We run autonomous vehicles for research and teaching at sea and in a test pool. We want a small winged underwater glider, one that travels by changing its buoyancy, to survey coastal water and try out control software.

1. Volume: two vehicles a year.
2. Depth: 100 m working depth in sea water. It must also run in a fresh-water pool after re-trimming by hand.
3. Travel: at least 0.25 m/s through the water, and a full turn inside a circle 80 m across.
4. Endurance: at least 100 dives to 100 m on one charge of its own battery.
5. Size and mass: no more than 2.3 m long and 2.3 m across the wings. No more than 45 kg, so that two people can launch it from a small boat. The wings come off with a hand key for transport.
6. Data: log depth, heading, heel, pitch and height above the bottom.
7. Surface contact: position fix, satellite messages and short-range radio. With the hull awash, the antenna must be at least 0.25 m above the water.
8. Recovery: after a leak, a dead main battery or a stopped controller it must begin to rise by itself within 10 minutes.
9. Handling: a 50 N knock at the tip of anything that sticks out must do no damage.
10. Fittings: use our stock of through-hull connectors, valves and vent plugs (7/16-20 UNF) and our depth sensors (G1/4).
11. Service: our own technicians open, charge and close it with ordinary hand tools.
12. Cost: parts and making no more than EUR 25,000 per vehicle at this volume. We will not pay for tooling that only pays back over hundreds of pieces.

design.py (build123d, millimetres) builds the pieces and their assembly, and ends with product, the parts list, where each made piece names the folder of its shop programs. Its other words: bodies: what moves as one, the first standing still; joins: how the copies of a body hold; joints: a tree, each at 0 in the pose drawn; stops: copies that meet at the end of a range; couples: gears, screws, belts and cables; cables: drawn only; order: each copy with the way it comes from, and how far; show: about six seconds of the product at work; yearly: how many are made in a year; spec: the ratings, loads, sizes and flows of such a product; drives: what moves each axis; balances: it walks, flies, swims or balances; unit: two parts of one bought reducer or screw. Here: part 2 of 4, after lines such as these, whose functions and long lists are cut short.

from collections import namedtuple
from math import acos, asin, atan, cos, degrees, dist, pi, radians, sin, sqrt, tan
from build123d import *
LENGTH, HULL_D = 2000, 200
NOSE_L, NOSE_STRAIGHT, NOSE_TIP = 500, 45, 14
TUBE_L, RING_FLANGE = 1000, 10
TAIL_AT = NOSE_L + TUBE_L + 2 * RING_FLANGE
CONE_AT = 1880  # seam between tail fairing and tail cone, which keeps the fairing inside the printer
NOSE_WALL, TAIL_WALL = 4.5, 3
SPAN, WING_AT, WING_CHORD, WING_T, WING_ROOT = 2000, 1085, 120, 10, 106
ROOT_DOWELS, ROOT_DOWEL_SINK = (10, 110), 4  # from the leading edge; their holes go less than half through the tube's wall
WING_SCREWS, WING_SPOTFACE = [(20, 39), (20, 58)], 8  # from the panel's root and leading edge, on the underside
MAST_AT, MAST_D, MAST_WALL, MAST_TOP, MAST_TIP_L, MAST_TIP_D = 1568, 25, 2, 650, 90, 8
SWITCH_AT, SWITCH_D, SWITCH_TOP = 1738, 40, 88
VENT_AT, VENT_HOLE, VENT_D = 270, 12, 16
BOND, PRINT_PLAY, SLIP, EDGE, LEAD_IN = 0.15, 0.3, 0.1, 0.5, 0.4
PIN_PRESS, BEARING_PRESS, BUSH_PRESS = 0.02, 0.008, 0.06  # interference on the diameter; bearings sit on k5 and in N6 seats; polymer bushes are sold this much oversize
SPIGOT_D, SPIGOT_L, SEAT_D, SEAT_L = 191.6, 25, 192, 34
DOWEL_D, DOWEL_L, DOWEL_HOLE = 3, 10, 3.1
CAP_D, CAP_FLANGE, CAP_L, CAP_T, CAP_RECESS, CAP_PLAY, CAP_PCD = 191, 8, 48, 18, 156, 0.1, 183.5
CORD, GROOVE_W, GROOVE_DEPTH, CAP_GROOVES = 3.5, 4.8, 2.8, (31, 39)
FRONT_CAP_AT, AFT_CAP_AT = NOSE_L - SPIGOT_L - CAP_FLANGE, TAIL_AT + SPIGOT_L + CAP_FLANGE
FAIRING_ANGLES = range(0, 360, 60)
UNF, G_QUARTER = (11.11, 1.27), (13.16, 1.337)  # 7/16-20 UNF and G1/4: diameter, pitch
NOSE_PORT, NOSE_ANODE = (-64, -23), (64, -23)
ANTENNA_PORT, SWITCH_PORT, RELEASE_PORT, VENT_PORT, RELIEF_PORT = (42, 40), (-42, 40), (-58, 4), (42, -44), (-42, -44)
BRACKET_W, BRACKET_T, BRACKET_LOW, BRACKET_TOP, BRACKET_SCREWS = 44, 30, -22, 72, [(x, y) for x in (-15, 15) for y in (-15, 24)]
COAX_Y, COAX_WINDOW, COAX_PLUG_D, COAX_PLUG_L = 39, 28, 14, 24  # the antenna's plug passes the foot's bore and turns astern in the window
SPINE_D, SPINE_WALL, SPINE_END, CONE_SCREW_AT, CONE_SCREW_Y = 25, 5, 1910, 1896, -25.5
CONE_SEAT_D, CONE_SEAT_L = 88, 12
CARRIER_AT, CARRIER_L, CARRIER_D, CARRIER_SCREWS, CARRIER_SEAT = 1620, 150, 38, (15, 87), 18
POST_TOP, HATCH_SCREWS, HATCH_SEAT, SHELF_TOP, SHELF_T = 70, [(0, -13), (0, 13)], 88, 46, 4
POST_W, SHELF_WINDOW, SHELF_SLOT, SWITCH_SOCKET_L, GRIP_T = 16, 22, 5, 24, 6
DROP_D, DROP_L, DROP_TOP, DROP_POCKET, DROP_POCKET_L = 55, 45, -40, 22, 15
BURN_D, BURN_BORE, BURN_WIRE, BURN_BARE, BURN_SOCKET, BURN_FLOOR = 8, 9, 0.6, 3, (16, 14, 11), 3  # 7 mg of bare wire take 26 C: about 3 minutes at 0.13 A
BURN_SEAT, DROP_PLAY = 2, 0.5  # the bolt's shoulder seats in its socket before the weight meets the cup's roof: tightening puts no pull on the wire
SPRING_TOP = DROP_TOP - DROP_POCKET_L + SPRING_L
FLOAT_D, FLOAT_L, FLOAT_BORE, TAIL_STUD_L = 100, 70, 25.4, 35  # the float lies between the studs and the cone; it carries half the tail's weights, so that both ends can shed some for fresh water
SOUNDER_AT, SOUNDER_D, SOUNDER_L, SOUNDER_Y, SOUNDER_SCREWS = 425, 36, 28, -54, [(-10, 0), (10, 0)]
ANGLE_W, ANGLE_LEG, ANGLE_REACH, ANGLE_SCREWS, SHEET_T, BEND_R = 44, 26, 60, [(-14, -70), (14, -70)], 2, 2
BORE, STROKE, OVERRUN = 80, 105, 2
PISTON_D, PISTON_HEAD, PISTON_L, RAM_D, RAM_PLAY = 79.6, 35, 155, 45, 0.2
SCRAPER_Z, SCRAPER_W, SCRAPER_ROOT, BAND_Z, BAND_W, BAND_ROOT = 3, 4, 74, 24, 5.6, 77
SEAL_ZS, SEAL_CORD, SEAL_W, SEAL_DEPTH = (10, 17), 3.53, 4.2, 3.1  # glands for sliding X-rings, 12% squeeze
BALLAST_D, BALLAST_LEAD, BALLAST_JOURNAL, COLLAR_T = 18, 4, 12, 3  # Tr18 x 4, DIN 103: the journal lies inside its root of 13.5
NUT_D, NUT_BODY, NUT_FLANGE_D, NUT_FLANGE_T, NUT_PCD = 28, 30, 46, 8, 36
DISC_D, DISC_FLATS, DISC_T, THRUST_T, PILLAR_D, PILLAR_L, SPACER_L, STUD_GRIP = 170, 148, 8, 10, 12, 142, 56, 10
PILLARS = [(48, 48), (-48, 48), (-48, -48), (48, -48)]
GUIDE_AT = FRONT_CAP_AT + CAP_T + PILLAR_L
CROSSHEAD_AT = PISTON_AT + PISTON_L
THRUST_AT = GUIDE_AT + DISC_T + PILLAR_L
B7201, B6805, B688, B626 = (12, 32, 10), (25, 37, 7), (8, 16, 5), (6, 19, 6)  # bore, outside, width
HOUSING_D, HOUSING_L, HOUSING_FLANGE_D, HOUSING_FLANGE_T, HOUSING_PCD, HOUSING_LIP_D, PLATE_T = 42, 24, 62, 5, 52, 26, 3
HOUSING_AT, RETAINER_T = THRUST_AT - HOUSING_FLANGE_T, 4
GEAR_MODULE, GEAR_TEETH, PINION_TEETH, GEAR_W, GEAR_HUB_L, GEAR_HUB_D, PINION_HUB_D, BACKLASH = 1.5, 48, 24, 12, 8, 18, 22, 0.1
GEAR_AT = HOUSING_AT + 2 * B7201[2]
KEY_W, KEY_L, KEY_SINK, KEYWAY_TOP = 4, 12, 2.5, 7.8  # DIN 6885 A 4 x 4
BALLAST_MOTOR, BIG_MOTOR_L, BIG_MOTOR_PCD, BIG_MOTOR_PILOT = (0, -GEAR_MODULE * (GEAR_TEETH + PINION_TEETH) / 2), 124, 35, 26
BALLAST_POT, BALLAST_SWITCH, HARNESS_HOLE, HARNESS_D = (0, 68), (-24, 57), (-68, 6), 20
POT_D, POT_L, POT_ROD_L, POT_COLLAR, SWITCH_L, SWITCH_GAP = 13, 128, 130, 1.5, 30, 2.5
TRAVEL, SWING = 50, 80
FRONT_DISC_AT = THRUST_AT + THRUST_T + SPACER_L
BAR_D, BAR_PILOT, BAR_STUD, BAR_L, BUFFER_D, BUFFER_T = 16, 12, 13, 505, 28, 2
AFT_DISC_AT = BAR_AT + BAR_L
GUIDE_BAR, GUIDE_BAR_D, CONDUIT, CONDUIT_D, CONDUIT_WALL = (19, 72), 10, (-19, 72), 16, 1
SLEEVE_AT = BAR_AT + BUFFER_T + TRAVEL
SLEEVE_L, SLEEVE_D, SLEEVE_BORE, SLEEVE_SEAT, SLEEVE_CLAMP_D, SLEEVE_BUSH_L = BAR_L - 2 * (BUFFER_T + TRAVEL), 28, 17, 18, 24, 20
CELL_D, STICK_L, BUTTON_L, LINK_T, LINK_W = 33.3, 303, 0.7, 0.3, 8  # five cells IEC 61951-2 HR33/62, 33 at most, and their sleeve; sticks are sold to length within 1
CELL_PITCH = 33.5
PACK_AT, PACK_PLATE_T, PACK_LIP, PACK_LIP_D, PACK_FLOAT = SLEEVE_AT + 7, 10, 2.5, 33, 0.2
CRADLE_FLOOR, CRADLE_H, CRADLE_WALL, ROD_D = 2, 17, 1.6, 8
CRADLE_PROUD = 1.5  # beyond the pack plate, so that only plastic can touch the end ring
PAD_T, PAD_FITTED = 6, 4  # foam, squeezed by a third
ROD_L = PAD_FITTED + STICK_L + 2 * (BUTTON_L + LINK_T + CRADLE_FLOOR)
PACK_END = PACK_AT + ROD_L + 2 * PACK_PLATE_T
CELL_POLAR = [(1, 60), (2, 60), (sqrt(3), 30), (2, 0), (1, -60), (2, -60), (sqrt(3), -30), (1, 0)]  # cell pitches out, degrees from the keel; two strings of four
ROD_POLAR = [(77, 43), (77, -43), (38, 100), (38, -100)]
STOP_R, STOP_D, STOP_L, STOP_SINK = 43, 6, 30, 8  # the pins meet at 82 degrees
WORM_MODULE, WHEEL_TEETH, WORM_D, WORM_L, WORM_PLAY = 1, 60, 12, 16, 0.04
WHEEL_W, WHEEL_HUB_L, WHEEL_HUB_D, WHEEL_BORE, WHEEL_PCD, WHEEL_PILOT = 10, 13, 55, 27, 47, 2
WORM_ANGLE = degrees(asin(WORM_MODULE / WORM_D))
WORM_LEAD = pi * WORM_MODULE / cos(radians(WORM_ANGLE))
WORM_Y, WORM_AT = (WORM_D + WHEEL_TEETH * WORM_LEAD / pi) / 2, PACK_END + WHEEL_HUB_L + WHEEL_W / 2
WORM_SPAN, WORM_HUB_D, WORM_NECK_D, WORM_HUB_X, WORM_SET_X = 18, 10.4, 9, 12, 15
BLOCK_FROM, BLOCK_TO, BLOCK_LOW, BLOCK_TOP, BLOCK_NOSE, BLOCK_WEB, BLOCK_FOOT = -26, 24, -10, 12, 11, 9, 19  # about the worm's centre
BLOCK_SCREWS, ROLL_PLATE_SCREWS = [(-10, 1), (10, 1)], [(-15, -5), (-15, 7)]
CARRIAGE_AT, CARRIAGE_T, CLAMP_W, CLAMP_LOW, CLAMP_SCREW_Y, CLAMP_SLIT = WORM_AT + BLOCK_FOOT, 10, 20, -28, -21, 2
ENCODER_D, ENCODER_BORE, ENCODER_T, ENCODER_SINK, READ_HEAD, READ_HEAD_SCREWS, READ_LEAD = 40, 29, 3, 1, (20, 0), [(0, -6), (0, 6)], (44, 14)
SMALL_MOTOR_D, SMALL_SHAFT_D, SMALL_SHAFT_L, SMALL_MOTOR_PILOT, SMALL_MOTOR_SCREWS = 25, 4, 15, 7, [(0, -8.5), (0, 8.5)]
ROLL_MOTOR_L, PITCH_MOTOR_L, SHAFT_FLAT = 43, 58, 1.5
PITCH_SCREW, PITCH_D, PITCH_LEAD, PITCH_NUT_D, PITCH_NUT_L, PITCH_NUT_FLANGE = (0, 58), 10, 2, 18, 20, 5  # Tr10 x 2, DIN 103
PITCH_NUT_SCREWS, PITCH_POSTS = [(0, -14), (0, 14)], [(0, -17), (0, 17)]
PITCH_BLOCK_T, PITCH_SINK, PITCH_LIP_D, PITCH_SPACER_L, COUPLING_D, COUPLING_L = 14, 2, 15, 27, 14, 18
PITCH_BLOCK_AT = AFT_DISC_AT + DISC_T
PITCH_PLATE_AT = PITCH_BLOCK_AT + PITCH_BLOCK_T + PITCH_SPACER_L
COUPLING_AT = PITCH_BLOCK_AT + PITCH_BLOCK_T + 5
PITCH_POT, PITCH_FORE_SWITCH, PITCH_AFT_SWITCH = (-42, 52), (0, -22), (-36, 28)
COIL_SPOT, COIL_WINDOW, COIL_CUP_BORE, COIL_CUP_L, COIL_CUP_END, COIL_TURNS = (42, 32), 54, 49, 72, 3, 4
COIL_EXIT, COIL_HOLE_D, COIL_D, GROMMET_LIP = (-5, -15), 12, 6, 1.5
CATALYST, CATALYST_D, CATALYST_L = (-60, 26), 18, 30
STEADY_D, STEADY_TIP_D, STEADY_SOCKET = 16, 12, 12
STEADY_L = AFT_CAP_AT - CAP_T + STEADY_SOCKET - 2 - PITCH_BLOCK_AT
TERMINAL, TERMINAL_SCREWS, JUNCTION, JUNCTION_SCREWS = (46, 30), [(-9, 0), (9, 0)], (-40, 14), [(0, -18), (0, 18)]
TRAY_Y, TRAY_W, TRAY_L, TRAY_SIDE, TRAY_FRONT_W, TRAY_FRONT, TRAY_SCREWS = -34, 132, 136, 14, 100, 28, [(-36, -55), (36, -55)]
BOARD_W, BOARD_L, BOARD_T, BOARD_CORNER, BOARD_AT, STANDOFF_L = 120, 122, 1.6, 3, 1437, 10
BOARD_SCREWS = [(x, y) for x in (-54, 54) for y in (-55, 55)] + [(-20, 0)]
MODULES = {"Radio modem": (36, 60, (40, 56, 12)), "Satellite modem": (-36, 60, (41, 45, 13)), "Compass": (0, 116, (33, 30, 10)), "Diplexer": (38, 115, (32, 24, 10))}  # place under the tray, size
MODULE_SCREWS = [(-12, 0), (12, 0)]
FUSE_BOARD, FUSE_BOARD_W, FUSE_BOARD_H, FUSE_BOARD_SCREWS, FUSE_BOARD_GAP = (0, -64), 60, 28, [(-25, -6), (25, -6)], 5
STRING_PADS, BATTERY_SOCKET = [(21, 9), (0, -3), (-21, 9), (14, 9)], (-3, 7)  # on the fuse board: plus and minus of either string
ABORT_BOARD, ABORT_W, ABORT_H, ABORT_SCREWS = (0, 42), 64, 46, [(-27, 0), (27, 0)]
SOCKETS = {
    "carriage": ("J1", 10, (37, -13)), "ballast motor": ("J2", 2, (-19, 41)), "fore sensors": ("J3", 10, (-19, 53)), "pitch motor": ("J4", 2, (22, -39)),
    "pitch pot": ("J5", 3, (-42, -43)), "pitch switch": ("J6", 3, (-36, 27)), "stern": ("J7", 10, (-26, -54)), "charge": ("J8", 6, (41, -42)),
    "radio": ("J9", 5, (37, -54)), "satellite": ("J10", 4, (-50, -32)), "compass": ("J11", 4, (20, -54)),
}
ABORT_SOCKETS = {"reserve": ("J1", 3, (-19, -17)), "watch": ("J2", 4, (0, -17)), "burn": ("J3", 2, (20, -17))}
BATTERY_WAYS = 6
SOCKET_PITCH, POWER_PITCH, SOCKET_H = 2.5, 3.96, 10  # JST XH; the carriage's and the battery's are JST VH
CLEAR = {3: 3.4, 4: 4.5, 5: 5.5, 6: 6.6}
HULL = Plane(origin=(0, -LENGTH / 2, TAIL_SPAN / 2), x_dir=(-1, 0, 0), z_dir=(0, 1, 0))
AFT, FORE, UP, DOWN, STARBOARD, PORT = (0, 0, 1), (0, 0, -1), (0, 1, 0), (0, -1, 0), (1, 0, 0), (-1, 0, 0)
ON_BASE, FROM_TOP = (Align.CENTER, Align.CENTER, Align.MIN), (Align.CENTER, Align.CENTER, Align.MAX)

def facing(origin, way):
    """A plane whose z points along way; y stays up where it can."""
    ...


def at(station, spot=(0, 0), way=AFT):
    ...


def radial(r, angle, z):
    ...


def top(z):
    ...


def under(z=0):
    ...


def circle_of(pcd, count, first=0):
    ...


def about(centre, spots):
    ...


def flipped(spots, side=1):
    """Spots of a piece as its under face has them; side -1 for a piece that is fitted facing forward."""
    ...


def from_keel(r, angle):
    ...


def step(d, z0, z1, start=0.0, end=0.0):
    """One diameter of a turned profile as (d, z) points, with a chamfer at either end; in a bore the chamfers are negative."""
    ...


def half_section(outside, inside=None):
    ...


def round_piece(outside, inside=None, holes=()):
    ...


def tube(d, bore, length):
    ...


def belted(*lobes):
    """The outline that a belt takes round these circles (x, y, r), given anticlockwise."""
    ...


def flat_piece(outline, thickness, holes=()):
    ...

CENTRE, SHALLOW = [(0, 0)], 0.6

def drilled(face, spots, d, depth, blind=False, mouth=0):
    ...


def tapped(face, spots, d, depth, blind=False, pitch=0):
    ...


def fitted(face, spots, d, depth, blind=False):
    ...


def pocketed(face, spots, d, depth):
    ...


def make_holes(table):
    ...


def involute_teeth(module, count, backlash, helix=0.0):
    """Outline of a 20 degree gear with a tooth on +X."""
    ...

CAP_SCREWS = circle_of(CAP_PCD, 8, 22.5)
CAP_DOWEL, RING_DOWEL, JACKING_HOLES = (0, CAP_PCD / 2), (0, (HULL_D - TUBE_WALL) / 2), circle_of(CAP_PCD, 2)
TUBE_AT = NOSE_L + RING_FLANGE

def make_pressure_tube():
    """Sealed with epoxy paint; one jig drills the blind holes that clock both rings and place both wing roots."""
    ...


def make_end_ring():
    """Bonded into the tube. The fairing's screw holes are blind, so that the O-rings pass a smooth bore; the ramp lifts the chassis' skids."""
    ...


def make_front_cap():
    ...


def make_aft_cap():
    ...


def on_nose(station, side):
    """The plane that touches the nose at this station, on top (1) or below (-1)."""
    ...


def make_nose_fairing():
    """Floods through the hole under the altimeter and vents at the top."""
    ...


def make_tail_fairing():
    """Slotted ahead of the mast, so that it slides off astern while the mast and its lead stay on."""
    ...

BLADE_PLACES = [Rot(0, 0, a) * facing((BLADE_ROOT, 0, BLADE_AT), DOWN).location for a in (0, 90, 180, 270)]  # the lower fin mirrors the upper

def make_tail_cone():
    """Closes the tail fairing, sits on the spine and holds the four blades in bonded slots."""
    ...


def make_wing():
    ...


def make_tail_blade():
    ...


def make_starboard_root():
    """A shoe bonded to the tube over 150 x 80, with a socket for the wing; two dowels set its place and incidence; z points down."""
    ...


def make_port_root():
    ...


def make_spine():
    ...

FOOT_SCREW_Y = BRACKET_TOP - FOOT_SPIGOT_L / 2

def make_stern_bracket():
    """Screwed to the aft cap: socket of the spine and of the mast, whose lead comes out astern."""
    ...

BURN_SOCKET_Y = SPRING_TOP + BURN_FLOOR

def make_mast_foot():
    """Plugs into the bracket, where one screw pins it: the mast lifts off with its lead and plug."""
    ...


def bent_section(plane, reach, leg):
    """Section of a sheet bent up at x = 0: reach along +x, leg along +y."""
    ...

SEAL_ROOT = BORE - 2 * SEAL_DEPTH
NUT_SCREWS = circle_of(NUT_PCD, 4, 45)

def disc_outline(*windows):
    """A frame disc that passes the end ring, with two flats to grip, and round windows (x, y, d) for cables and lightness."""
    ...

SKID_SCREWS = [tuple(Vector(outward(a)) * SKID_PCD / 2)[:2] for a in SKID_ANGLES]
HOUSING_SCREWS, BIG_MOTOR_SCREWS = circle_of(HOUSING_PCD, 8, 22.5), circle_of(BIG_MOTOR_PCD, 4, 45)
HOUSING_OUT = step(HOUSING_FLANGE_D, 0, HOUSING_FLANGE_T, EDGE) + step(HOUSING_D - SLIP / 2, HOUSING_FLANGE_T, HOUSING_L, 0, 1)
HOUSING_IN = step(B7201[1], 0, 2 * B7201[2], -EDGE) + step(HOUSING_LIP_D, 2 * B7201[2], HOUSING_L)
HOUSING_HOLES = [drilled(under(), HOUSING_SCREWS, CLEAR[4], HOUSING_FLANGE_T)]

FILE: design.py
def make_thrust_housing():
    return round_piece(HOUSING_OUT, HOUSING_IN, HOUSING_HOLES)


COLLAR_OUT, COLLAR_IN = step(BALLAST_D, 0, COLLAR_T, 0.2), step(BALLAST_JOURNAL + SLIP / 2, 0, COLLAR_T)


def make_thrust_collar():
    """Spreads the push of the screw's threaded shoulder over the bearing's inner ring."""
    return round_piece(COLLAR_OUT, COLLAR_IN)


def make_thrust_retainer():
    """Takes the drive's whole pull when the piston meets its aft stop."""
    return round_piece(step(HOUSING_FLANGE_D, 0, RETAINER_T), step(HOUSING_LIP_D, 0, RETAINER_T), [drilled(top(RETAINER_T), HOUSING_SCREWS, CLEAR[4], RETAINER_T)])


GEAR_L = GEAR_HUB_L + GEAR_W
GEAR_IN = step(BALLAST_JOURNAL, 0, GEAR_L, -EDGE, -EDGE)
PINION_HOLES = [tapped(radial(PINION_HUB_D / 2, 180, GEAR_HUB_L / 2), CENTRE, 4, PINION_HUB_D / 2)]


def gear_blank(teeth, hub):
    return step(hub, 0, GEAR_HUB_L, EDGE) + step(GEAR_MODULE * (teeth + 2), GEAR_HUB_L, GEAR_L)


def make_spur_gear(teeth, hub, holes=()):
    with BuildPart() as gear:
        revolve(half_section(step(hub, 0, GEAR_HUB_L, EDGE)), Axis.Z)
        extrude(Pos(0, 0, GEAR_HUB_L) * involute_teeth(GEAR_MODULE, teeth, BACKLASH), GEAR_W, dir=AFT)
        revolve(half_section(GEAR_IN), Axis.Z, mode=Mode.SUBTRACT)
        Box(KEYWAY_TOP, KEY_W, GEAR_L, align=(Align.MIN, Align.CENTER, Align.MIN), mode=Mode.SUBTRACT)
        make_holes(holes)
    return gear.part


def make_gear():
    return make_spur_gear(GEAR_TEETH, GEAR_HUB_D)


def make_pinion():
    return make_spur_gear(PINION_TEETH, PINION_HUB_D, PINION_HOLES)


# ================ Frame of the moving mass, and the pitch drive
FRAME_HOLES = [
    fitted(top(DISC_T), CENTRE, BAR_PILOT, DISC_T),
    fitted(top(DISC_T), [CONDUIT], CONDUIT_D + SLIP, DISC_T),
    drilled(top(DISC_T), [GUIDE_BAR], CLEAR[5], DISC_T),
    tapped(top(DISC_T), SKID_SCREWS, 3, DISC_T),
]
FRONT_DISC_WINDOWS = [(46, 0, 40), (0, -58, 38), (0, 38, 36)]
FRONT_DISC_HOLES = FRAME_HOLES + [
    drilled(top(DISC_T), PILLARS, CLEAR[6], DISC_T),
    tapped(top(DISC_T), [PITCH_FORE_SWITCH], 8, DISC_T, pitch=1),
    tapped(top(DISC_T), about(JUNCTION, JUNCTION_SCREWS), 3, DISC_T),
]
AFT_DISC_WINDOWS = [(*COIL_SPOT, COIL_WINDOW), (-48, -10, 36), (52, -18, 26)]
AFT_DISC_HOLES = FRAME_HOLES + [
    fitted(top(DISC_T), [PITCH_SCREW], B626[1], PITCH_SINK, True),
    drilled(top(DISC_T), [PITCH_SCREW], PITCH_LIP_D, DISC_T),
    tapped(top(DISC_T), about(PITCH_SCREW, PITCH_POSTS) + TRAY_SCREWS, 4, DISC_T),
    tapped(top(DISC_T), [PITCH_POT], 10, DISC_T, pitch=1),
    tapped(top(DISC_T), [PITCH_AFT_SWITCH], 8, DISC_T, pitch=1),
    tapped(top(DISC_T), [CATALYST], 5, DISC_T),
]


def make_front_disc():
    return flat_piece(disc_outline(*FRONT_DISC_WINDOWS), DISC_T, FRONT_DISC_HOLES)


def make_aft_disc():
    return flat_piece(disc_outline(*AFT_DISC_WINDOWS), DISC_T, AFT_DISC_HOLES)


BAR_THREAD, BAR_RELIEF = (10, 1), (8.4, -DISC_T - 1, 1 - DISC_T)
BAR_END = step(BAR_THREAD[0], -DISC_T - BAR_STUD, BAR_RELIEF[1], 0.8) + step(*BAR_RELIEF) + step(BAR_PILOT - 0.03, BAR_RELIEF[2], 0, EDGE) + [(BAR_D - 1, 0), (BAR_D, 0.5)]
BAR_OUT = BAR_END + [(d, BAR_L - z) for d, z in BAR_END[::-1]]
GUIDE_BAR_HOLES = [tapped(under(), CENTRE, 5, 10, True), tapped(top(BAR_L), CENTRE, 5, 10, True)]


def make_centre_bar():
    return round_piece(BAR_OUT)


def make_guide_bar():
    return round_piece(step(GUIDE_BAR_D, 0, BAR_L, EDGE, EDGE), holes=GUIDE_BAR_HOLES)


CONDUIT_L = BAR_L + 2 * DISC_T
CONDUIT_IN = step(CONDUIT_D - 2 * CONDUIT_WALL, 0, CONDUIT_L, -EDGE, -EDGE)


def make_conduit():
    """Takes the fore-and-aft harness past the battery's sweep."""
    return round_piece(step(CONDUIT_D, 0, CONDUIT_L), CONDUIT_IN)


def make_coil_cup():
    """Bonded into the aft disc: the carriage's coiled lead draws back into it, and is gripped in its end."""
    body, end = COIL_WINDOW - 2 * BOND, COIL_CUP_L - COIL_CUP_END
    outside = step(body, 0, DISC_T, EDGE) + step(COIL_WINDOW + 3, DISC_T, DISC_T + 3) + step(body, DISC_T + 3, COIL_CUP_L, 0, 1)
    return round_piece(outside, step(COIL_CUP_BORE, 0, end, -1) + step(0, end, COIL_CUP_L), [drilled(top(COIL_CUP_L), [COIL_EXIT], COIL_HOLE_D, COIL_CUP_END)])


STEADY_OUT = step(STEADY_D, 0, STEADY_L - 14, EDGE, EDGE) + step(STEADY_TIP_D - SLIP, STEADY_L - 14, STEADY_L, 0, 2)
STEADY_HOLES = [tapped(under(), CENTRE, BAR_THREAD[0], BAR_STUD + 2, True, BAR_THREAD[1]), drilled(radial(STEADY_D / 2, 0, 30), CENTRE, 5, STEADY_D)]


def make_steady_pin():
    """The centre bar's aft nut; its tip rests in the aft cap and carries that end of the chassis."""
    return round_piece(STEADY_OUT, holes=STEADY_HOLES)


FORE_SHOULDER = PACK_AT + PACK_LIP + B6805[2] - SLEEVE_AT
AFT_SHOULDER = PACK_END - PACK_LIP - B6805[2] - PACK_FLOAT - SLEEVE_AT
BEARING_SEAT = B6805[0] + BEARING_PRESS
SLEEVE_OUT = (step(BEARING_SEAT, 0, FORE_SHOULDER, EDGE) + step(SLEEVE_D, FORE_SHOULDER, AFT_SHOULDER) + step(BEARING_SEAT, AFT_SHOULDER, CARRIAGE_AT - SLEEVE_AT, 0, 0.2)
              + step(SLEEVE_CLAMP_D - 0.03, CARRIAGE_AT - SLEEVE_AT, SLEEVE_L, 0, EDGE))
SLEEVE_IN = (step(SLEEVE_SEAT, 0, SLEEVE_BUSH_L, -EDGE) + step(SLEEVE_BORE, SLEEVE_BUSH_L, SLEEVE_L - SLEEVE_BUSH_L)
             + step(SLEEVE_SEAT, SLEEVE_L - SLEEVE_BUSH_L, SLEEVE_L, 0, -EDGE))


def make_sleeve():
    """Slides on the centre bar in two bushes; the battery turns on it in two ball bearings."""
    return round_piece(SLEEVE_OUT, SLEEVE_IN)


STOP_PINS = [(STOP_R, 0), (-STOP_R, 0)]
CARRIAGE_HOLES = [
    fitted(top(CARRIAGE_T), CENTRE, SLEEVE_CLAMP_D, CARRIAGE_T),
    fitted(top(CARRIAGE_T), [PITCH_SCREW], PITCH_NUT_D, CARRIAGE_T),
    fitted(top(CARRIAGE_T), [GUIDE_BAR], GUIDE_BAR_D + 2, CARRIAGE_T),
    fitted(top(CARRIAGE_T), STOP_PINS, STOP_D - PIN_PRESS, CARRIAGE_T),
    drilled(top(CARRIAGE_T), [*about((0, WORM_Y), BLOCK_SCREWS), PITCH_POT, READ_LEAD], CLEAR[4], CARRIAGE_T),
    drilled(top(CARRIAGE_T), about(READ_HEAD, READ_HEAD_SCREWS), CLEAR[3], CARRIAGE_T),
    tapped(top(CARRIAGE_T), about(PITCH_SCREW, PITCH_NUT_SCREWS) + about(TERMINAL, TERMINAL_SCREWS), 3, CARRIAGE_T),
]
CLAMP_HOLES = [
    drilled(facing((CLAMP_W / 2, CLAMP_SCREW_Y, CARRIAGE_T / 2), STARBOARD), CENTRE, CLEAR[4], (CLAMP_W - CLAMP_SLIT) / 2),
    tapped(facing((-CLAMP_W / 2, CLAMP_SCREW_Y, CARRIAGE_T / 2), PORT), CENTRE, 4, CLAMP_W / 2),
]


def carriage_outline():
    with BuildSketch() as outline:
        add(belted((0, 0, 17), (*STOP_PINS[0], 9), (*TERMINAL, 16), (*GUIDE_BAR, 10), (*about(PITCH_SCREW, PITCH_NUT_SCREWS)[1], 8), (*PITCH_POT, 9), (*STOP_PINS[1], 9)))
        with Locations((0, CLAMP_LOW / 2)):
            RectangleRounded(CLAMP_W, -CLAMP_LOW, 2)
        with Locations(CONDUIT):
            Circle(CONDUIT_D / 2 + 2, mode=Mode.SUBTRACT)
    return outline.sketch


def make_carriage_plate():
    """Clamped on the sleeve; carries the pitch nut, the guide bush and the roll drive."""
    with BuildPart() as plate:
        extrude(carriage_outline(), CARRIAGE_T, dir=AFT)
        Box(CLAMP_SLIT, -CLAMP_LOW, CARRIAGE_T, align=(Align.CENTER, Align.MAX, Align.MIN), mode=Mode.SUBTRACT)
        make_holes(CARRIAGE_HOLES + CLAMP_HOLES)
    return plate.part


PITCH_BLOCK_LOBES = [(0, 0, 13), (*PITCH_POSTS[1], 5), (0, 0, 13), (*PITCH_POSTS[0], 5)]
PITCH_BLOCK_HOLES = [
    fitted(under(), CENTRE, B626[1], 2 * B626[2] - PITCH_SINK, True),
    drilled(under(), CENTRE, PITCH_LIP_D, PITCH_BLOCK_T),
    drilled(under(), PITCH_POSTS, CLEAR[4], PITCH_BLOCK_T),
]
SMALL_MOTOR_HOLES = [drilled(under(), CENTRE, SMALL_MOTOR_PILOT + SLIP, PLATE_T), drilled(under(), SMALL_MOTOR_SCREWS, CLEAR[3], PLATE_T, mouth=6.9)]
PITCH_PLATE_HOLES = SMALL_MOTOR_HOLES + [drilled(under(), PITCH_POSTS, CLEAR[4], PLATE_T)]


def make_pitch_block():
    return flat_piece(belted(*PITCH_BLOCK_LOBES), PITCH_BLOCK_T, PITCH_BLOCK_HOLES)


def make_pitch_motor_plate():
    return flat_piece(belted(*PITCH_BLOCK_LOBES), PLATE_T, PITCH_PLATE_HOLES)


PITCH_SPACER_OUT, PITCH_SPACER_IN = step(ROD_D, 0, PITCH_SPACER_L, 0.3, 0.3), step(CLEAR[4], 0, PITCH_SPACER_L)
COUPLING_OUT, COUPLING_SCREWS = step(COUPLING_D, 0, COUPLING_L, EDGE, EDGE), (4.5, COUPLING_L - 3.5)
COUPLING_HOLES = [fitted(top(COUPLING_L), CENTRE, SMALL_SHAFT_D, COUPLING_L)] + [tapped(radial(COUPLING_D / 2, 0, z), CENTRE, 3, COUPLING_D / 2 - 1) for z in COUPLING_SCREWS]


def make_pitch_spacer():
    return round_piece(PITCH_SPACER_OUT, PITCH_SPACER_IN)


def make_coupling():
    return round_piece(COUPLING_OUT, holes=COUPLING_HOLES)


# ================ Battery and roll drive
CELLS = [from_keel(k * CELL_PITCH, a) for k, a in CELL_POLAR]
PACK_RODS = [from_keel(r, a) for r, a in ROD_POLAR]
FORE_LINKS, AFT_LINKS, STRING_ENDS = [(0, 1), (2, 3), (4, 5), (6, 7)], [(1, 2), (5, 6)], [CELLS[k] for k in (0, 3, 4, 7)]
CUP_R = (CELL_PITCH + PRINT_PLAY) / 2
WHEEL_SCREWS, COLLAR_WALL, THERMISTOR_D, THERMISTOR_R = circle_of(WHEEL_PCD, 4, 45), 1.5, 3, 9
# The plus leads have wide holes, out of which they lean toward the keel and so pass under the roll drive; the thermistors sit in them.
PLUS_ENDS, MINUS_ENDS = STRING_ENDS[::2], STRING_ENDS[1::2]
LEAD_HOLES = [([(x, y - 5) for x, y in PLUS_ENDS], 17), (MINUS_ENDS, 7)]
THERMISTORS = [(x, y - THERMISTOR_R) for x, y in PLUS_ENDS]
PACK_PLATE_HOLES = [
    fitted(under(), CENTRE, B6805[1], PACK_PLATE_T - PACK_LIP, True),
    fitted(under(), CENTRE, PACK_LIP_D, PACK_PLATE_T)._replace(mouth=0),
    fitted(under(), flipped([(0, -STOP_R)]), STOP_D - PIN_PRESS, PACK_PLATE_T),
    drilled(under(), flipped(PACK_RODS), CLEAR[4], PACK_PLATE_T),
    *[drilled(under(), flipped(spots), d, PACK_PLATE_T) for spots, d in LEAD_HOLES],
    tapped(under(), flipped(WHEEL_SCREWS + about(FUSE_BOARD, FUSE_BOARD_SCREWS)), 3, PACK_PLATE_T),
]


def pack_outline(less=0):
    cell, rod = CUP_R + CRADLE_WALL - less, ROD_D / 2 + CRADLE_WALL + PRINT_PLAY
    return belted((*CELLS[3], cell), (*PACK_RODS[0], rod + 1), (*CELLS[1], cell), (*PACK_RODS[2], rod), (0, 0, 24), (*PACK_RODS[3], rod), (*CELLS[5], cell), (*PACK_RODS[1], rod + 1))


def make_pack_plate():
    """Either end of the battery, with the bearing seat toward the cells."""
    return flat_piece(pack_outline(CRADLE_PROUD), PACK_PLATE_T, PACK_PLATE_HOLES)


def bundle_outline(r):
    """Round the eight sticks, r from their centres."""
    with BuildSketch() as outline:
        with Locations(*CELLS):
            Circle(r)
        Polygon(*[CELLS[k] for k in (3, 2, 1, 0, 7, 4, 5, 6)], align=None)
        fillet([v for v in outline.vertices() if abs(min(dist((v.X, v.Y), c) for c in CELLS) - sorted(dist((v.X, v.Y), c) for c in CELLS)[1]) < 0.01], 1)
    return outline.sketch


def make_cell_cradle():
    """Insulates the cells' ends from the plate and holds the eight sticks as a bundle; its collars take the leads through the plate."""
    with BuildPart() as cradle:
        extrude(pack_outline(), CRADLE_H, dir=AFT)
        for spots, d in LEAD_HOLES:
            with Locations(*spots):
                Cylinder(d / 2 - PRINT_PLAY, PACK_PLATE_T, align=FROM_TOP)
        extrude(Pos(0, 0, CRADLE_FLOOR) * bundle_outline(CUP_R), CRADLE_H, dir=AFT, mode=Mode.SUBTRACT)
        make_holes([drilled(top(CRADLE_H), CENTRE, SLEEVE_D + 1, CRADLE_H), drilled(top(CRADLE_H), PACK_RODS, ROD_D + PRINT_PLAY, CRADLE_H)])
        make_holes([drilled(top(CRADLE_FLOOR), spots, d - 2 * (PRINT_PLAY + COLLAR_WALL), CRADLE_FLOOR + PACK_PLATE_T) for spots, d in LEAD_HOLES])
    return cradle.part


def pad_outline():
    return bundle_outline(CUP_R - 0.1)


def make_cell_pad():
    """In the fore cradle, against the cells: it presses on each stick by itself, whatever that one's length."""
    return flat_piece(pad_outline(), PAD_T)


PACK_ROD_HOLES = [tapped(under(), CENTRE, 4, 8, True), tapped(top(ROD_L), CENTRE, 4, 8, True)]


def make_pack_rod():
    return round_piece(step(ROD_D, 0, ROD_L, EDGE, EDGE), holes=PACK_ROD_HOLES)


def link_outline():
    with BuildSketch() as outline:
        SlotCenterToCenter(CELL_PITCH, LINK_W)
    return outline.sketch


def make_cell_link():
    return flat_piece(link_outline(), LINK_T)


WHEEL_L, WHEEL_TIP_D = WHEEL_HUB_L + WHEEL_W, 2 * WORM_Y - WORM_D + 2 * WORM_MODULE
WHEEL_HUB = step(PACK_LIP_D - SLIP / 2, -WHEEL_PILOT, 0, EDGE) + step(WHEEL_HUB_D, 0, WHEEL_HUB_L, EDGE)
WHEEL_OUT = WHEEL_HUB + step(WHEEL_TIP_D, WHEEL_HUB_L, WHEEL_L)
WHEEL_IN = step(WHEEL_BORE, -WHEEL_PILOT, WHEEL_L - ENCODER_SINK) + step(ENCODER_D + SLIP, WHEEL_L - ENCODER_SINK, WHEEL_L)
WHEEL_HOLES = [drilled(top(WHEEL_L), WHEEL_SCREWS, CLEAR[3], WHEEL_L)]
WHEEL_TWIST = degrees(WHEEL_W * tan(radians(WORM_ANGLE)) / (WORM_Y - WORM_D / 2))


def make_worm_wheel():
    with BuildPart() as wheel:
        revolve(half_section(WHEEL_HUB), Axis.Z)
        teeth = Pos(0, 0, WHEEL_HUB_L) * Rot(0, 0, 180 / WHEEL_TEETH - WHEEL_TWIST / 2) * involute_teeth(WORM_MODULE, WHEEL_TEETH, WORM_PLAY, WORM_ANGLE)
        add(Solid.extrude_linear_with_rotation(teeth.face(), (0, 0, WHEEL_HUB_L), (0, 0, WHEEL_W), WHEEL_TWIST))
        revolve(half_section(WHEEL_IN), Axis.Z, mode=Mode.SUBTRACT)
        make_holes(WHEEL_HOLES)
    return wheel.part


WORM_END, WORM_JOURNAL, WORM_TIP_D, WORM_ROOT_D = WORM_SPAN + B688[2], B688[0] + BEARING_PRESS, WORM_D + 2 * WORM_MODULE, WORM_D - 2.4 * WORM_MODULE
WORM_GAP = WORM_LEAD / 2 + WORM_PLAY - (WORM_D - WORM_ROOT_D) * tan(radians(20))  # width of the groove at its root
WORM_CHAMFER = (WORM_TIP_D - WORM_NECK_D) / 2  # 45 degrees down to either neck, so that the thread runs out blunt
WORM_BLANK = step(WORM_TIP_D, -WORM_L / 2, WORM_L / 2, WORM_CHAMFER, WORM_CHAMFER)
WORM_OUT = (step(WORM_JOURNAL, -WORM_END, -WORM_SPAN, LEAD_IN) + step(WORM_HUB_D, -WORM_SPAN, -WORM_HUB_X) + step(WORM_NECK_D, -WORM_HUB_X, -WORM_L / 2)
            + WORM_BLANK[1:-1] + step(WORM_NECK_D, WORM_L / 2, WORM_HUB_X) + step(WORM_HUB_D, WORM_HUB_X, WORM_SPAN) + step(WORM_JOURNAL, WORM_SPAN, WORM_END, 0, LEAD_IN))
WORM_HOLES = [fitted(top(WORM_END), CENTRE, SMALL_SHAFT_D, 12, True), tapped(radial(WORM_HUB_D / 2, 0, WORM_SET_X), CENTRE, 3, WORM_HUB_D / 2 - 1)]


def make_worm():
    """Single start, right hand, lead angle under 5 degrees: it holds the battery without a brake. The motor's shaft enters its end."""
    flare = (WORM_TIP_D + 0.4 - WORM_ROOT_D) / 2 * tan(radians(20))
    with BuildSketch(Plane.XZ) as groove:
        Polygon((WORM_ROOT_D / 2, -WORM_GAP / 2), (WORM_TIP_D / 2 + 0.2, -WORM_GAP / 2 - flare), (WORM_TIP_D / 2 + 0.2, WORM_GAP / 2 + flare), (WORM_ROOT_D / 2, WORM_GAP / 2), align=None)
    turn = sweep(groove.sketch, Helix(WORM_LEAD, WORM_LEAD, WORM_D / 2), is_frenet=True)
    with BuildPart() as thread:
        revolve(Rot(0, 0, 45) * half_section(WORM_BLANK), Axis.Z)
        for k in range(-4, 4):
            add(Pos(0, 0, (k + 0.25) * WORM_LEAD) * Rot(0, 0, 180) * turn, mode=Mode.SUBTRACT)
    with BuildPart() as worm:
        revolve(half_section([(d, z) for d, z in WORM_OUT if abs(z) > WORM_L / 2]), Axis.Z)
        add(thread.part)
        make_holes(WORM_HOLES)
    return worm.part


# The worm block's z runs along the worm, and its x forward.
BLOCK_HOLES = [
    fitted(top(BLOCK_TO), CENTRE, B688[1] - BEARING_PRESS, BLOCK_TO + WORM_END, True),
    drilled(top(BLOCK_TO), CENTRE, B688[1] - 3, BLOCK_TO - BLOCK_FROM),
    tapped(top(BLOCK_TO), ROLL_PLATE_SCREWS, 3, 6, True),
    tapped(facing((-BLOCK_FOOT, 0, 0), PORT), BLOCK_SCREWS, 4, BLOCK_FOOT - BLOCK_WEB),
]
ROLL_PLATE_HOLES = SMALL_MOTOR_HOLES + [drilled(under(), flipped(ROLL_PLATE_SCREWS), CLEAR[3], PLATE_T)]


def block_outline(margin=0):
    with BuildSketch() as outline, Locations(((BLOCK_NOSE - BLOCK_FOOT) / 2, (BLOCK_TOP + BLOCK_LOW - margin) / 2 + margin / 4)):
        RectangleRounded(BLOCK_NOSE + BLOCK_FOOT, BLOCK_TOP - BLOCK_LOW + margin, 1)
    return outline.sketch


def make_worm_block():
    """The play of its screws sets the backlash; the shim ring is chosen to set the end float."""
    with BuildPart() as block:
        extrude(Pos(0, 0, BLOCK_FROM) * block_outline(), BLOCK_TO - BLOCK_FROM, dir=AFT)
        with Locations((-BLOCK_WEB, 0, 0)):
            Box(BLOCK_WEB + BLOCK_NOSE, 4 * BLOCK_TOP, 2 * WORM_SPAN, align=(Align.MIN, Align.CENTER, Align.CENTER), mode=Mode.SUBTRACT)
        make_holes(BLOCK_HOLES)
    return block.part


def make_roll_motor_plate():
    return flat_piece(block_outline(4), PLATE_T, ROLL_PLATE_HOLES)


# ================ Electronics
TRAY_POSTS = [(x, BOARD_AT - PITCH_BLOCK_AT - y) for x, y in BOARD_SCREWS]
TRAY_MODULE_HOLES = [spot for x, y, _ in MODULES.values() for spot in about((x, y), MODULE_SCREWS)]
TRAY_FRONT_HOLES = [(x, TRAY_Y - y) for x, y in TRAY_SCREWS]
TRAY_SIDE_FROM, STANDOFF_D = 8, 4.2


def make_tray():
    """Drawn upside down: its flanges hang below it. The front one is screwed to the aft disc."""
    with BuildPart() as tray:
        extrude(bent_section(Plane.YZ, TRAY_SIDE_FROM, TRAY_FRONT), TRAY_FRONT_W / 2, both=True)
        side = extrude(bent_section(Plane.XZ.offset(-TRAY_SIDE_FROM).shift_origin((-TRAY_W / 2, TRAY_SIDE_FROM, 0)), TRAY_W / 2, TRAY_SIDE), TRAY_L - TRAY_SIDE_FROM, dir=UP)
        mirror(side, Plane.YZ)
        make_holes([drilled(Plane.XZ, TRAY_FRONT_HOLES, CLEAR[4], SHEET_T), drilled(top(SHEET_T), TRAY_POSTS, STANDOFF_D, SHEET_T), drilled(top(SHEET_T), TRAY_MODULE_HOLES, CLEAR[3], SHEET_T)])
    return tray.part


def make_board(width, length, screws, leads):
    """The bare board, with its screw holes and the large holes of its power leads."""
    with BuildSketch() as outline:
        RectangleRounded(width, length, BOARD_CORNER)
    return flat_piece(outline.sketch, BOARD_T, [drilled(top(BOARD_T), spots, d, BOARD_T) for spots, d in ((screws, 3.2), (leads, 1.6)) if spots])


def power_pins(place, ways):
    return about(place, [((k - (ways - 1) / 2) * POWER_PITCH, 0) for k in range(ways)])


def make_main_board():
    return make_board(BOARD_W, BOARD_L, BOARD_SCREWS, power_pins(SOCKETS["carriage"][2], SOCKETS["carriage"][1]))


def make_fuse_board():
    return make_board(FUSE_BOARD_W, FUSE_BOARD_H, FUSE_BOARD_SCREWS, power_pins(BATTERY_SOCKET, BATTERY_WAYS) + STRING_PADS)

def make_abort_board():
    """High on the aft cap, with a battery of its own: it burns the wire on command, or a minute after the controller's last heartbeat."""
    return make_board(ABORT_W, ABORT_H, ABORT_SCREWS, [])


# ================ Bought parts
HEADS = {3: (5.5, 2.5), 4: (7, 3), 5: (8.5, 4), 6: (10, 5)}  # ISO 4762: head diameter, key


def make_screw(d, length, head, key, depth):
    with BuildPart() as screw:
        revolve(half_section([(0.76 * d, -length), (d, 0.12 * d - length), *head]), Axis.Z)
        with BuildSketch(top(head[-1][1])):
            RegularPolygon(key / 2, 6, major_radius=False)
        extrude(amount=-depth, mode=Mode.SUBTRACT)
    return screw.part


def cap_screw(d, length):
    return make_screw(d, length, [(d, 0), *step(HEADS[d][0], 0, d, 0, 0.1 * d)], HEADS[d][1], 0.55 * d)


def button_screw(d, length):
    across = {3: 5.7, 4: 7.6}[d]
    return make_screw(d, length, [(d, 0), (across, 0), (across, 0.08 * d), (0.85 * across, 0.3 * d), (0.5 * across, 0.55 * d)], 0.65 * d, 0.35 * d)


def flush_screw(d, length):
    return make_screw(d, length, [(d, -0.62 * d), (2.24 * d, 0)], 0.65 * d, 0.44 * d)


def set_screw(d, length):
    return make_screw(d, length, [(d, 0)], d / 2, 0.45 * d)


def hex_fitting(outside, flats, z0, z1, inside=None):
    """A round body with a hexagon on it."""
    with BuildPart() as fitting:
        revolve(half_section(outside), Axis.Z)
        with BuildSketch(top(z0)):
            RegularPolygon(flats / 2, 6, major_radius=False)
        extrude(amount=z1 - z0)
        if inside:
            revolve(half_section(inside), Axis.Z, mode=Mode.SUBTRACT)
    return fitting.part


def nut(d, flats, height, collar=0.0):
    return hex_fitting(step(0.9 * flats, 0, height + collar), flats, 0, height, step(d, 0, height + collar))


def bearing_rings(bore, outside, width):
    race = bore + 0.32 * (outside - bore)
    return tube(race, bore, width), round_piece(step(outside, 0, width, 0.3, 0.3), step(race + 0.5, 0, width))


def o_ring(bore, cord):
    with BuildPart() as ring:
        Torus((bore + cord) / 2, cord / 2)
    return ring.part


def make_piston_seal():
    """Four lips, which cannot roll in their groove."""
    with BuildPart() as ring:
        with BuildSketch(Plane.XZ), Locations(((SEAL_ROOT + SEAL_CORD) / 2, 0)):
            RectangleRounded(SEAL_CORD, SEAL_CORD, 0.2 * SEAL_CORD)
            with PolarLocations(0.65 * SEAL_CORD, 4):
                Circle(0.25 * SEAL_CORD, mode=Mode.SUBTRACT)
        revolve(axis=Axis.Z)
    return ring.part


def make_scraper():
    """Its lip faces the sea."""
    width = SCRAPER_W - 0.2
    return round_piece([(BORE + 0.8, 0), (BORE + 0.8, 0.5), (PISTON_D - 0.6, 2), (PISTON_D - 0.6, width)], step(SCRAPER_ROOT, 0, width))


def block(size, holes=()):
    with BuildSketch() as outline:
        RectangleRounded(*size[:2], 1)
    return flat_piece(outline.sketch, size[2], holes)


def keyed_shaft(outside, key_z):
    with BuildPart() as shaft:
        revolve(half_section(outside), Axis.Z)
        with BuildSketch(radial(BALLAST_JOURNAL / 2 - KEY_SINK, 0, key_z)):
            SlotOverall(KEY_L, KEY_W)
        extrude(amount=KEY_W, mode=Mode.SUBTRACT)
    return shaft.part


def flatted_shaft(outside, flat_from):
    with BuildPart() as shaft:
        revolve(half_section(outside), Axis.Z)
        with Locations((SHAFT_FLAT, 0, flat_from)):
            Box(SMALL_SHAFT_D, SMALL_SHAFT_D, 2 * SMALL_SHAFT_L, align=(Align.MIN, Align.CENTER, Align.MIN), mode=Mode.SUBTRACT)
    return shaft.part


def make_key():
    with BuildSketch() as outline:
        SlotOverall(KEY_L, KEY_W)
    return flat_piece(outline.sketch, KEY_W)


def make_ballast_screw():
    """z = 0 at the collar's face on the bearings."""
    tip, end = CROSSHEAD_AT - STROKE / 2 + DISC_T - NUT_BODY - 2 - HOUSING_AT, 2 * B7201[2] + GEAR_L
    return keyed_shaft(step(BALLAST_D, tip, -COLLAR_T, 1.5) + step(BALLAST_JOURNAL, -COLLAR_T, end - 1, 0, EDGE) + step(10, end - 1, end + BAR_STUD, 0, EDGE), end - GEAR_L / 2)


def make_ballast_nut():
    outside = step(NUT_D - SLIP / 2, -NUT_BODY, 0, 1) + step(NUT_FLANGE_D, 0, NUT_FLANGE_T)
    return round_piece(outside, step(BALLAST_D + SLIP, -NUT_BODY, NUT_FLANGE_T), [drilled(top(NUT_FLANGE_T), NUT_SCREWS, CLEAR[4], NUT_FLANGE_T)])


PITCH_SHOULDER_AT = PITCH_BLOCK_AT - PITCH_SINK
PITCH_JOURNAL = 2 * B626[2]


def make_pitch_screw():
    """z = 0 at its shoulder on the bearings."""
    tip, end = CARRIAGE_AT - TRAVEL + CARRIAGE_T - PITCH_NUT_L - 4 - PITCH_SHOULDER_AT, COUPLING_AT - PITCH_SHOULDER_AT
    return flatted_shaft(step(PITCH_D, tip, 0, 1) + step(B626[0], 0, end - 1, 0, EDGE) + step(SMALL_SHAFT_D, end - 1, end + 9, 0, 0.3), end)


def make_pitch_nut():
    with BuildPart() as piece:
        extrude(belted((0, 0, 10), (*PITCH_NUT_SCREWS[1], 4), (0, 0, 10), (*PITCH_NUT_SCREWS[0], 4)), PITCH_NUT_FLANGE, dir=AFT)
        revolve(half_section(step(PITCH_NUT_D - SLIP / 2, -PITCH_NUT_L, 0, EDGE)), Axis.Z)
        make_holes([drilled(top(PITCH_NUT_FLANGE), CENTRE, PITCH_D + SLIP, PITCH_NUT_L + PITCH_NUT_FLANGE), drilled(top(PITCH_NUT_FLANGE), PITCH_NUT_SCREWS, CLEAR[3], PITCH_NUT_FLANGE)])
    return piece.part


BIG_MOTOR_HOLES = [tapped(top(0), BIG_MOTOR_SCREWS, 4, 8)]
SMALL_MOTOR_THREADS = [tapped(top(0), SMALL_MOTOR_SCREWS, 3, 5)]
READ_HEAD_HOLES, SOUNDER_THREADS, MODULE_THREADS = [tapped(under(), READ_HEAD_SCREWS, 3, 8)], [tapped(under(), SOUNDER_SCREWS, 4, 10)], [tapped(under(), MODULE_SCREWS, 3, 6)]


def make_ballast_motor():
    outside = step(35, -BIG_MOTOR_L, -56, 1) + step(42, -56, 0, 1) + step(BIG_MOTOR_PILOT - SLIP / 2, 0, 3, 0, EDGE)
    return round_piece(outside, step(0, -BIG_MOTOR_L, -10) + step(BALLAST_JOURNAL + SLIP, -10, 3), BIG_MOTOR_HOLES)


def make_ballast_motor_shaft():
    end = GEAR_AT + GEAR_L - THRUST_AT
    return keyed_shaft(step(BALLAST_JOURNAL, -10, end, 0, EDGE), end - GEAR_L / 2)


def make_small_motor(length):
    outside = step(SMALL_MOTOR_D - 0.6, -length, -21, EDGE) + step(SMALL_MOTOR_D, -21, 0) + step(SMALL_MOTOR_PILOT, 0, 2.5)
    return round_piece(outside, step(0, -length, -8) + step(SMALL_SHAFT_D + SLIP, -8, 2.5), SMALL_MOTOR_THREADS)


def make_small_motor_shaft():
    return flatted_shaft(step(SMALL_SHAFT_D, -8, SMALL_SHAFT_L, 0, 0.3), 5)


def make_potentiometer():
    return round_piece(step(POT_D, -POT_L, 0, 1) + step(10, 0, DISC_T, 0, EDGE), step(0, -POT_L, 4 - POT_L) + step(4.1, 4 - POT_L, DISC_T))


def make_potentiometer_rod():
    return round_piece(step(4, -POT_ROD_L - POT_COLLAR, -POT_COLLAR) + step(7, -POT_COLLAR, 0) + step(4, 0, 16, 0, EDGE))


def make_cell_stick():
    return round_piece(step(10, 0, BUTTON_L) + step(CELL_D, BUTTON_L, BUTTON_L + STICK_L, EDGE, EDGE) + step(10, BUTTON_L + STICK_L, STICK_L + 2 * BUTTON_L))


def make_bulkhead_connector():
    return hex_fitting(step(UNF[0], -CAP_T - 6, 0, EDGE) + step(15.5, 0, 28, 0, EDGE), 19, 0, 8)


def make_wet_plug():
    """z = 0 at the connector's end; its locking sleeve screws over it."""
    return round_piece(step(20, -14, 8, 1, 1) + [(13, 8), (8, 24)], step(15.5, -14, 0) + step(0, 0, 24))


def make_coax_connector():
    return hex_fitting(step(UNF[0], -CAP_T - 6, 0, EDGE) + step(12, 0, 22, 0, EDGE), 16, 0, 8)


def make_coax_plug():
    """z = 0 at the connector's end."""
    end = COAX_PLUG_L - 10
    return round_piece(step(COAX_PLUG_D, -10, 6, EDGE, 1) + [(10, 6), (6, end)], step(12, -10, 0) + step(0, 0, end))


def make_diplexer():
    """With the socket of the antenna's lead on its aft face."""
    size = MODULES["Diplexer"][2]
    with BuildPart() as diplexer:
        add(block(size, MODULE_THREADS))
        with Locations(facing((0, size[1] / 2, size[2] / 2), UP)):
            Cylinder(3.2, 8, align=ON_BASE)
    return diplexer.part


def make_switch_plug():
    """Off in two turns. Its wing stands in a well, with room for a fingertip on either side"""
    height = SWITCH_TOP - SHELF_TOP - SWITCH_SOCKET_L
    with BuildPart() as plug:
        revolve(half_section(step(22, -8, 0) + step(SWITCH_D, 0, 2), step(16, -8, 0) + step(0, 0, 2)), Axis.Z)
        with BuildSketch(top(2)):
            SlotOverall(SWITCH_D - 2, GRIP_T, rotation=90)
        extrude(amount=height - 2)
        fillet(plug.edges().group_by(Axis.Z)[-1], 1.5)
    return plug.part


def make_grommet(hole, wall, bore):
    """z = 0 on the outer face of its wall; the smaller lip is the one that is pushed through."""
    lip, rim = GROMMET_LIP, hole + VENT_D - VENT_HOLE
    return round_piece(step((hole + rim) / 2, -wall - lip, -wall, 1) + step(hole, -wall, 0) + step(rim, 0, lip, 0, 1), step(bore, -wall - lip, lip))


BURN_GRIP = DROP_L + BURN_SOCKET_Y - DROP_TOP + BURN_SEAT
BURN_SOCKET_HOLES = [pocketed(under(), CENTRE, BURN_D, BURN_SEAT), tapped(under(BURN_SEAT), CENTRE, 4, 8)]


def make_burn_bolt():
    """Two sheathed halves, joined by a wire that is bare in the cup's window. Two loose dogs take the fingers' torque past it, but no pull."""
    gap = -DROP_L - (SPRING_TOP - DROP_TOP) / 2
    near, far, dogs = gap + BURN_BARE / 2, gap - BURN_BARE / 2, [(0, -2.8), (0, 2.8)]
    with BuildPart() as bolt:
        revolve(half_section(step(4, -BURN_GRIP - 7, -BURN_GRIP, EDGE) + step(BURN_D, -BURN_GRIP, far, EDGE) + step(BURN_WIRE, far, near) + step(BURN_D, near, 0) + step(20, 0, 8, 0, 1)), Axis.Z)
        with BuildSketch(top(far)), Locations(*dogs):
            Rectangle(2.8, 3.2)
        extrude(amount=-3.5, mode=Mode.SUBTRACT)
        with BuildSketch(top(near)), Locations(*dogs):
            Rectangle(2.4, 1.8)
        extrude(amount=-BURN_BARE - 3)
    return bolt.part


def socket_size(ways, power=False):
    pitch, depth = (POWER_PITCH, 8.5) if power else (SOCKET_PITCH, 5.8)
    return (ways + 1) * pitch, depth, SOCKET_H


# ================ Places
RINGS = [at(NOSE_L - SPIGOT_L), at(TAIL_AT + SPIGOT_L, way=FORE)]
CAPS = [at(FRONT_CAP_AT), at(AFT_CAP_AT, way=FORE)]
WINGS = [HULL.location * Rot(0, 0, a) * facing((WING_ROOT, 0, WING_AT), DOWN).location for a in (0, 180)]
PINION = at(0, BALLAST_MOTOR) * Rot(0, 0, 180 / PINION_TEETH)
KEY_SEAT = radial(BALLAST_JOURNAL / 2 - KEY_SINK, 0, GEAR_AT + GEAR_L / 2).location
WORM = at(WORM_AT, (0, WORM_Y), STARBOARD)
ROLL_MOTOR_X, CARRIAGE_END, CELLS_AT = BLOCK_TO + PLATE_T, CARRIAGE_AT + CARRIAGE_T, PACK_AT + PACK_PLATE_T + CRADLE_FLOOR + PAD_FITTED
BOARD_Y, FUSE_BOARD_FACE = TRAY_Y - SHEET_T + STANDOFF_L, PACK_END + FUSE_BOARD_GAP + BOARD_T
TRAY, BOARD = at(PITCH_BLOCK_AT, (0, TRAY_Y), DOWN), at(BOARD_AT, (0, BOARD_Y), UP)
CARRIER_END, CAP_INSIDE = CARRIER_AT + CARRIER_L, AFT_CAP_AT - CAP_T
PORTS = [at(FRONT_CAP_AT, NOSE_PORT, FORE), *[at(AFT_CAP_AT, spot) for spot in (SWITCH_PORT, RELEASE_PORT)]]
ABORT, ABORT_FACE = at(CAP_INSIDE - FUSE_BOARD_GAP, ABORT_BOARD, FORE), CAP_INSIDE - FUSE_BOARD_GAP - BOARD_T
COIL_HOLE, COIL_END = about(COIL_SPOT, [COIL_EXIT])[0], AFT_DISC_AT + COIL_CUP_L
STICK_END, FLOAT_AT = CELLS_AT + LINK_T + STICK_L + 2 * BUTTON_L, CONE_AT - CONE_SEAT_L - FLOAT_L
# Frame discs: station of the face that their skids are screwed to, the way into the disc, and the way out.
SKID_FACES = [(GUIDE_AT, AFT, FORE), (THRUST_AT + THRUST_T, FORE, AFT), (FRONT_DISC_AT, AFT, FORE), (PITCH_BLOCK_AT, FORE, AFT)]
# End switches: station of the sensing face, spot, the way it looks, station and way of its lock nut.
END_SWITCHES = [
    (CROSSHEAD_AT - STROKE / 2 - SWITCH_GAP, BALLAST_SWITCH, AFT, GUIDE_AT, FORE),
    (CROSSHEAD_AT + DISC_T + STROKE / 2 + SWITCH_GAP, BALLAST_SWITCH, FORE, THRUST_AT, FORE),
    (PACK_AT - TRAVEL - SWITCH_GAP, PITCH_FORE_SWITCH, AFT, FRONT_DISC_AT, FORE),
    (CARRIAGE_END + TRAVEL + SWITCH_GAP, PITCH_AFT_SWITCH, FORE, PITCH_BLOCK_AT, AFT),
]
PROBES = [(FRONT_CAP_AT + CAP_L, AFT), (AFT_CAP_AT - CAP_L, FORE)]
JUNCTION_SIZE, TERMINAL_SIZE, READ_HEAD_SIZE = (22, 48, 24), (28, 14, 12), (12, 20, 10.5)
ANODE_D, ANODE_L = 30, 12


def link_place(station, pair):
    (x0, y0), (x1, y1) = (CELLS[k] for k in pair)
    return at(station, ((x0 + x1) / 2, (y0 + y1) / 2)) * Rot(0, 0, Vector(1, 0).get_signed_angle(Vector(x1 - x0, y1 - y0), Vector(AFT)))


def each(places, piece):
    return [place * piece for place in places]


def row(station, spots, way=AFT):
    return [at(station, spot, way) for spot in spots]


SIGNAL_SOCKETS = [(board, ways, place) for board, table in ((BOARD, SOCKETS), (ABORT, ABORT_SOCKETS)) for name, (_, ways, place) in table.items() if name != "carriage"]


def sockets_of(ways):
    return each([board * Pos(*place, BOARD_T) for board, n, place in SIGNAL_SOCKETS if n == ways], block(socket_size(ways)))


if __name__ == "__main__":
    thrust_rings, pack_rings, worm_rings, pitch_rings = (bearing_rings(*size) for size in (B7201, B6805, B688, B626))
    thrust_seats = [at(HOUSING_AT + k * B7201[2]) for k in (0, 1)]
    pack_seats = [at(SLEEVE_AT + FORE_SHOULDER, way=FORE), at(SLEEVE_AT + AFT_SHOULDER)]
    worm_seats = [WORM * Pos(0, 0, z) for z in (-WORM_END, WORM_SPAN)]
    pitch_seats = [at(PITCH_SHOULDER_AT + k * B626[2], PITCH_SCREW) for k in (0, 1)]
    roll_motor, pitch_motor = at(WORM_AT, (ROLL_MOTOR_X, WORM_Y), PORT), at(PITCH_PLATE_AT + PLATE_T, PITCH_SCREW, FORE)
    dowel = round_piece(step(DOWEL_D, 0, DOWEL_L, 0.3, 0.3))
    assembly = Compound(children=[
        at(TUBE_AT) * make_pressure_tube(),  # Pressure tube-1
        *each(RINGS, make_end_ring()),  # End ring
        *each([ring * Pos(*spot, z - DOWEL_L / 2) for ring in RINGS for spot, z in ((CAP_DOWEL, 0), (RING_DOWEL, SPIGOT_L + RING_FLANGE))], dowel),  # Dowel
        CAPS[0] * make_front_cap(),  # Front cap-1
        CAPS[1] * make_aft_cap(),  # Aft cap-1
        *each([cap * Pos(0, 0, z + GROOVE_W / 2) for cap in CAPS for z in CAP_GROOVES], o_ring(168, CORD)),  # Hull O-ring
        *each(row(FRONT_CAP_AT, CAP_SCREWS, FORE) + row(AFT_CAP_AT, CAP_SCREWS), cap_screw(4, 16)),  # Cap screw
        at(NOSE_L, way=FORE) * make_nose_fairing(),  # Nose fairing-1
        at(NOSE_L, way=FORE) * on_nose(VENT_AT, 1).location * make_grommet(VENT_HOLE, NOSE_WALL, VENT_HOLE - 4),  # Vent grommet-1
        at(TAIL_AT) * make_tail_fairing(),  # Tail fairing-1
        *each([at(s) * radial(HULL_D / 2 - 0.15, a, 0).location for s in (NOSE_L - SPIGOT_L / 2, TAIL_AT + SPIGOT_L / 2) for a in FAIRING_ANGLES], flush_screw(4, 8)),  # Fairing screw
        at(WING_AT, way=DOWN) * make_starboard_root(),  # Starboard root-1
        at(WING_AT, way=DOWN) * make_port_root(),  # Port root-1
        *each([at(WING_AT + y) * radial(HULL_D / 2 - ROOT_DOWEL_SINK, a, 0).location for a in (0, 180) for y in ROOT_DOWELS], dowel),  # Root dowel
        *each(WINGS, make_wing()),  # Wing
        *each([at(WING_AT + y, (side * (WING_ROOT + x), -WING_SPOTFACE), DOWN) for side in (1, -1) for x, y in WING_SCREWS], button_screw(4, 12)),  # Wing screw
        at(TAIL_AT) * make_tail_cone(),  # Tail cone-1
        *each([HULL.location * place for place in BLADE_PLACES], make_tail_blade()),  # Tail blade
        at(CONE_SCREW_AT, (0, CONE_SCREW_Y), DOWN) * cap_screw(4, 20),  # Cone screw-1
        at(AFT_CAP_AT) * make_stern_bracket(),  # Stern bracket-1
        *each(row(AFT_CAP_AT + BRACKET_T, BRACKET_SCREWS) + [at(MAST_AT, (BRACKET_W / 2, 0), STARBOARD)], cap_screw(5, 40)),  # Bracket screw
        at(AFT_CAP_AT) * make_spine(),  # Spine-1
        at(MAST_AT, (0, BRACKET_TOP), UP) * make_mast_foot(),  # Mast foot-1
        at(MAST_AT, (BRACKET_W / 2, FOOT_SCREW_Y), STARBOARD) * cap_screw(4, 16),  # Foot screw-1
